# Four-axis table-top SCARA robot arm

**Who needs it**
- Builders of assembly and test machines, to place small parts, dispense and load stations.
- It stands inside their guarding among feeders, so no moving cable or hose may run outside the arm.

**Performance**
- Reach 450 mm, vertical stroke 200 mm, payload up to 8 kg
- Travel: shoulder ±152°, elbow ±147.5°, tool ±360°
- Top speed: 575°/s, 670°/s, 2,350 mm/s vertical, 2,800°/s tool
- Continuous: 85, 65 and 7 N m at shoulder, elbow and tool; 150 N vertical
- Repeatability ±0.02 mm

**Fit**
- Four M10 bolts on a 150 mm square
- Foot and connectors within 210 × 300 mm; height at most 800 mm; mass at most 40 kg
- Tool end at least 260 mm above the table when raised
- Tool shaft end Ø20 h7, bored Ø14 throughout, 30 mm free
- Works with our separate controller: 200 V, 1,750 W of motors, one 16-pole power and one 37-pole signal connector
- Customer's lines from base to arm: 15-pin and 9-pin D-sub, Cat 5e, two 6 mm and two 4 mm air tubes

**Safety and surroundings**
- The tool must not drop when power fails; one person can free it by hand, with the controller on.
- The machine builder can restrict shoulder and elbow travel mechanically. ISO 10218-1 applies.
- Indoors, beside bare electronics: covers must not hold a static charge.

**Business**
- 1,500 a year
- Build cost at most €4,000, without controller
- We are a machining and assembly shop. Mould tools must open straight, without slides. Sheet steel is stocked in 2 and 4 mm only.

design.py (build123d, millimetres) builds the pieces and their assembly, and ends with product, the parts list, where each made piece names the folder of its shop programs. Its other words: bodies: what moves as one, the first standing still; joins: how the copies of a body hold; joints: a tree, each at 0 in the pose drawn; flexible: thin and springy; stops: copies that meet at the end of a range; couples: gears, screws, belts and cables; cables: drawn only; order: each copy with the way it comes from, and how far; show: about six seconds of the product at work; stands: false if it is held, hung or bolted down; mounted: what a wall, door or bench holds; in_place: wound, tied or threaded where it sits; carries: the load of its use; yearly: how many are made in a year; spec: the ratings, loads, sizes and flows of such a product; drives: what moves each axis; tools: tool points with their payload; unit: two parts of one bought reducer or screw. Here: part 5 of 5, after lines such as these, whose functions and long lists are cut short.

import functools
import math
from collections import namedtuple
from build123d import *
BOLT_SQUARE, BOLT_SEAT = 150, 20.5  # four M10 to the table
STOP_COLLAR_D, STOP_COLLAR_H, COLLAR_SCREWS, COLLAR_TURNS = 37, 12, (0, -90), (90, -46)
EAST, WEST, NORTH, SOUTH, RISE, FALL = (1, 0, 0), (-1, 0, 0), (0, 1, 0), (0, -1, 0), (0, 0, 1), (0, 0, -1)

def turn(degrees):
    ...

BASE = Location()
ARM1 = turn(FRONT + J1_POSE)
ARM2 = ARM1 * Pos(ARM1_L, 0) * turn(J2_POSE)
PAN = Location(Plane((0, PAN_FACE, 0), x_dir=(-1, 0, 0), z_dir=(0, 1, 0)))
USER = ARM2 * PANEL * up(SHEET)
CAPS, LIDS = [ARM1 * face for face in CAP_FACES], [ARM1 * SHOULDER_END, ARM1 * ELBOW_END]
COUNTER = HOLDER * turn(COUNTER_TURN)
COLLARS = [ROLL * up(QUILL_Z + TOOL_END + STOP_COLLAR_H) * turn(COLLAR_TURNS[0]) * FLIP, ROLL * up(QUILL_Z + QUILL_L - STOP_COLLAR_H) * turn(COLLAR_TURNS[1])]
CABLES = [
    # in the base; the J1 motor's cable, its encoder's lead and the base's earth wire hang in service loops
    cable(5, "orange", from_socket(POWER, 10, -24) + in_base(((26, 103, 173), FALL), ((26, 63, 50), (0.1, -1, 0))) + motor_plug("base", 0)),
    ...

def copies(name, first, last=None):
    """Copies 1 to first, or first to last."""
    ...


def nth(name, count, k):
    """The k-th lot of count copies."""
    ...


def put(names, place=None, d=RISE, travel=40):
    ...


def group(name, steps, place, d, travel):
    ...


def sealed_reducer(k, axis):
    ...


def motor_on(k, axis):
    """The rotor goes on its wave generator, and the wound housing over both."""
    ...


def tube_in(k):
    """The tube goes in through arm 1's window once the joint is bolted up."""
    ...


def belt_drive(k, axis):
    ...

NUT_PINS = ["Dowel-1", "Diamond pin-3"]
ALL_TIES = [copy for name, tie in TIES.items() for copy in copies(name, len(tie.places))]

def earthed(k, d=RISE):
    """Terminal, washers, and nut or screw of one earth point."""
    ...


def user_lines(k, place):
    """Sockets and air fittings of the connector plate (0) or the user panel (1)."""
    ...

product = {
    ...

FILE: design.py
    # The controller stands in a cabinet of its own, with the mains breaker, the servo drives and the two-channel stop circuit.
    # That is of category 1: the four drives brake to a standstill, from their links' charge if the mains fail; then it takes their power off and lets the holding brakes close.
    # Rails: 200 V three-phase from each servo drive, which limits its current, through the power socket (16 A a pole); 24 V 2 A and 5 V 1 A, fused in the controller, through the 37-pole signal socket.
    # J1 motor 750 W, 4.2 A, and J2 motor 600 W, 3.2 A, both 0.57 N m an ampere: drives 1 and 2, orange cables of 4 x 0.75 mm2 with earth, each to a plug that is snapped into its motor's tube guide.
    # To spare the reducers, drive 1 limits its peak to 12.2 A (250 N m) and drive 2 to 6.2 A (127 N m).
    # Lift and roll motors 200 W, 1.6 A, peak 5 A: drives 3 and 4, orange cables of 4 x 0.5 mm2 with earth.
    # J1 encoder, 5 V 0.15 A, RS-485: grey cable from the signal socket. The thick grey trunk takes 24 V and all other signals to the signal board.
    # J2, lift and roll encoders, 5 V 0.15 A each, and gyro board, 5 V 0.03 A, RS-485: grey cables from the signal board and its 5 V 1 A converter.
    # Lift and roll brakes, 24 V 0.4 A each: the controller's brake relays, or the release button, through the board's diodes; a 28 V suppressor across each coil lets it close in about 20 ms.
    # Lamp, 24 V 0.02 A: the motors-on output. Red cables, with in-line plugs to the lamp and the button.
    # User lines: 15-core and 9-core (black), Cat 5e (green), two 6 mm and two 4 mm air tubes, from the connector plate to the user panel.
    # Every line ends in the outer arm in a plug, ring or push-in end that passes the tubes, so the harness is made on the bench and threaded from the base.
    # Behind J2 the lines are tied along the connector bracket, and the in-line plugs on its deck; the gyro's lead has a clip beside its socket.
    # The panel lifts 50 mm on its lines' slack; unplugged there, it and the lamp leave the cover free.
    # The connector plate draws out 100 mm with the bundle in its clip, and 150 on the service loops once the clip's outer screw is undone.
    # The lines are rated for a twist of 360 degrees a metre, and greased in the tubes. Between the clips the shortest has 427 mm for J1's 152 degrees, and 500 mm for J2's 147.5.
    # Earth, green and yellow, 1.5 mm2, three wires from the power socket: to the connector plate and on to the base; to the inner arm; and unbroken to the outer arm, from where a wire goes on to the user panel.
    # Every wire that twists with a joint passes a clip before its terminal, and each earth point in the arms is a milled face.
    # Each joint motor's earth core goes to a screw in its housing, whose stator seat is bare.
    "cables": CABLES,
    # The screw nut's flange screws are tightened last, with the quill run through its stroke.
    # The harness is threaded and clamped at mid-travel before the covers go on, and has no step here
    "order": [
        put("Base-1"), *earthed(3),
        *group("J1 drive", sealed_reducer(0, "J1") + motor_on(0, "J1"), BASE, RISE, 140),
        put("Top ring-1", BASE), put(copies("Top ring screw", 12) + copies("J1 stop bolt", 2), BASE),
        *group("inner arm", [
            put("Inner arm-1"), put(["Diamond pin-1", *copies("Blanking screw", 2)], BASE, FALL), put(["Bumper-1", "Bumper core-1"], BASE, FALL), put(["Diamond pin-2", *copies("Stop bolt", 2), *copies("Thread plug", 4)], BASE),
            put("Harness clip-2", ARM1, WEST, 130), put("Clip screw-2", BASE, RISE, 70)], BASE, RISE, 40),
        put(copies("J1 output screw", 12), BASE, RISE, 90), *tube_in(0), *earthed(4, (-0.5, 0, 1)),
        *group("outer arm", [
            put("Outer arm-1"), *group("J2 reducer", sealed_reducer(1, "J2"), BASE, FALL, 60), put("Elbow ring-1", BASE, FALL), put(copies("Elbow ring screw", 12), BASE, FALL), *motor_on(1, "J2"),
            put(["J2 bumper-1", "J2 bumper core-1"], BASE, FALL), put(NUT_PINS, BASE),
            *group("countershaft", [
                put("Countershaft holder-1"), put(["Counter bearing outer-1", "Counter bearing inner-1"], BASE, FALL), put("Sleeve-1", BASE), put(["Counter bearing outer-2", "Counter bearing inner-2"], BASE),
                put("Countershaft-1", BASE, FALL, 70), put(copies("Key", 2), COUNTER, EAST, 10), put("Counter pulley-1", BASE), put("End washer-1", BASE), put("End screw-1", BASE),
                put("Counter pinion-1", BASE, FALL)], BASE, RISE, 120),
            put(copies("Slot washer", 7, 9), BASE, RISE, 70), put(copies("Slot screw", 7, 9), BASE, RISE, 80),
            put(["Spline nut-1", "Spline nut ring-1"], BASE, FALL), put(nth("Nut flange screw", 4, 1), BASE, FALL, 60), {"put": ["Spline belt-1"], "in_place": "wound"},
            put("Spline pulley-1", BASE, FALL, 50), put(nth("Pulley screw", 6, 1), BASE, FALL, 50), put("Lower buffer-1", BASE, FALL),
            *belt_drive(1, "Roll"), *belt_drive(0, "Lift"), put("Nut plate-1", BASE), put(copies("Nut plate screw", 3), BASE),
            *group("quill", [put(["Quill-1", "Screw nut-1", "Screw nut ring-1"]), put("Screw pulley-1", BASE, FALL, 170), put(nth("Pulley screw", 6, 0), BASE, FALL, 180)], BASE, RISE, 200),
            put(nth("Nut flange screw", 4, 0), BASE, RISE, 250), put("Upper buffer-1", BASE, RISE, 240)], BASE, RISE, 100),
        put(copies("J2 output screw", 12), BASE, FALL, 80), *tube_in(1),
        put(copies("Gyro post", 4), BASE, RISE, 90), put("Gyro board-1", BASE), put([*copies("Board screw", 5, 7), "Gyro post-5"], BASE), put("Lead clip-1", BASE), put("Board screw-8", BASE),
        *earthed(5), *earthed(6), put(["Bracket pillar-1", *copies("Foot pillar", 4)], BASE),
        *group("harness bracket", [
            put("Harness bracket-1"), put("Clinch nut M5-1", ARM2, EAST, 15), put(copies("Clinch nut M3", 5, 8), BASE, FALL, 15), put("Harness clip-3", ARM2, WEST), put("Clip screw-3", ARM2, WEST),
            put(copies("Board standoff", 4), BASE)], BASE, RISE, 160),
        put(copies("Bracket screw", 3), BASE, RISE, 170), put("Signal board-1", BASE), put(nth("Board screw", 4, 0), BASE),
        put("Connector bracket-1", BASE, RISE, 120), put(copies("Bracket screw", 4, 7), BASE, RISE, 120),
        *[put(name, BASE) for name in copies("User plug", 2) + copies("Lead plug", 2)], {"put": ALL_TIES, "in_place": "tied"},
        *group("cover", [
            put("Cover-1"), put(copies("Cover lug", 4), BASE, FALL), put(copies("Panel insert", 6), USER), put(["Lamp body-1", "Lamp dome-1"], BASE), put("Lamp nut-1", BASE, FALL, 190)], BASE, RISE, 280),
        put(copies("Cover screw", 4), BASE, FALL, 70),
        *group("user panel", [
            put("User panel-1"), put("Earth stud-3", USER), put(copies("Clinch nut M4", 4), USER, FALL), *earthed(2), *user_lines(1, USER),
            put(copies("User standoff", 4), USER), put(["Brake release switch-1", "Brake release button-1"], USER), put("Switch nut-1", USER, FALL)], USER, RISE, 40),
        put(copies("Panel screw", 6), USER),
        put("Nose cover-1", BASE, FALL, 100), put(copies("Nose cover screw", 6), BASE, FALL, 50),
        put("Stop collar-1", BASE, FALL, 60), put("Stop collar-2", BASE), put("Circlip-1", BASE, FALL), put("Circlip-2", BASE),
        *[put(f"Collar set screw-{2 * k + i + 1}", collar * turn(a), EAST, 15) for k, collar in enumerate(COLLARS) for i, a in enumerate(COLLAR_SCREWS)],
        *[step for k in (0, 1) for step in (put(f"End cap-{k + 1}", CAPS[k], EAST, 45), put(nth("End cap screw", 4, k), CAPS[k], EAST, 50), put(f"Joint plate-{k + 1}", LIDS[k], RISE, 12), put(nth("Joint plate screw", 4, k), LIDS[k], RISE, 20))],
        put("Gasket-1", PAN), put(copies("Gasket spacer", 6), PAN),
        *group("connector plate", [
            put("Connector plate-1"), put(copies("Earth stud", 2), PAN), put(copies("Clinch nut M3", 4), PAN, FALL), put(["Power socket-1", "Signal socket-1"], PAN),
            put(copies("Power socket screw", 4) + copies("Jack screw", 2), PAN), put(copies("Jack nut", 2), PAN, FALL), *user_lines(0, PAN),
            *earthed(0), *earthed(1), put("Clip screw-4", PAN), put("Clip standoff-1", PAN, FALL), put("Harness clip-1", PAN, FALL), put("Clip screw-1", PAN, FALL)], PAN, RISE, 100),
        put(copies("Connector plate screw", 6), PAN),
    ],
    "show": [
        {"move": {"J1": 20, "J2": -50}, "seconds": 0.9}, {"move": {"J3": -190}, "seconds": 0.6}, {"move": {"J3": 0}, "seconds": 0.6},
        {"move": {"J1": 150, "J2": -190, "J4": 180}, "seconds": 1.4}, {"move": {"J3": -190, "J4": 270}, "seconds": 0.7}, {"move": {"J3": 0}, "seconds": 0.6},
        {"move": {"J1": 0, "J2": 0, "J4": 0}, "seconds": 1.4},
    ],
    "spec": {"grams": 33000, "volts": 200, "watts": 1750, "mates": [["Base-1", f"holes {BOLT_SQUARE}"]],
             "loads": [{"joint": joint, "newton_metres": torque} for joint, torque in (("J1", 85), ("J2", 65), ("J4", 7))]},
    "carries": [{"on": ["Quill-1"], "newtons": 150}, {"on": ["Quill-1"], "newtons": 150, "way": [0, 0, 1]}],  # the payload as it speeds up; the push against the work
    "stands": False,
    "mounted": ["Base-1"],
}
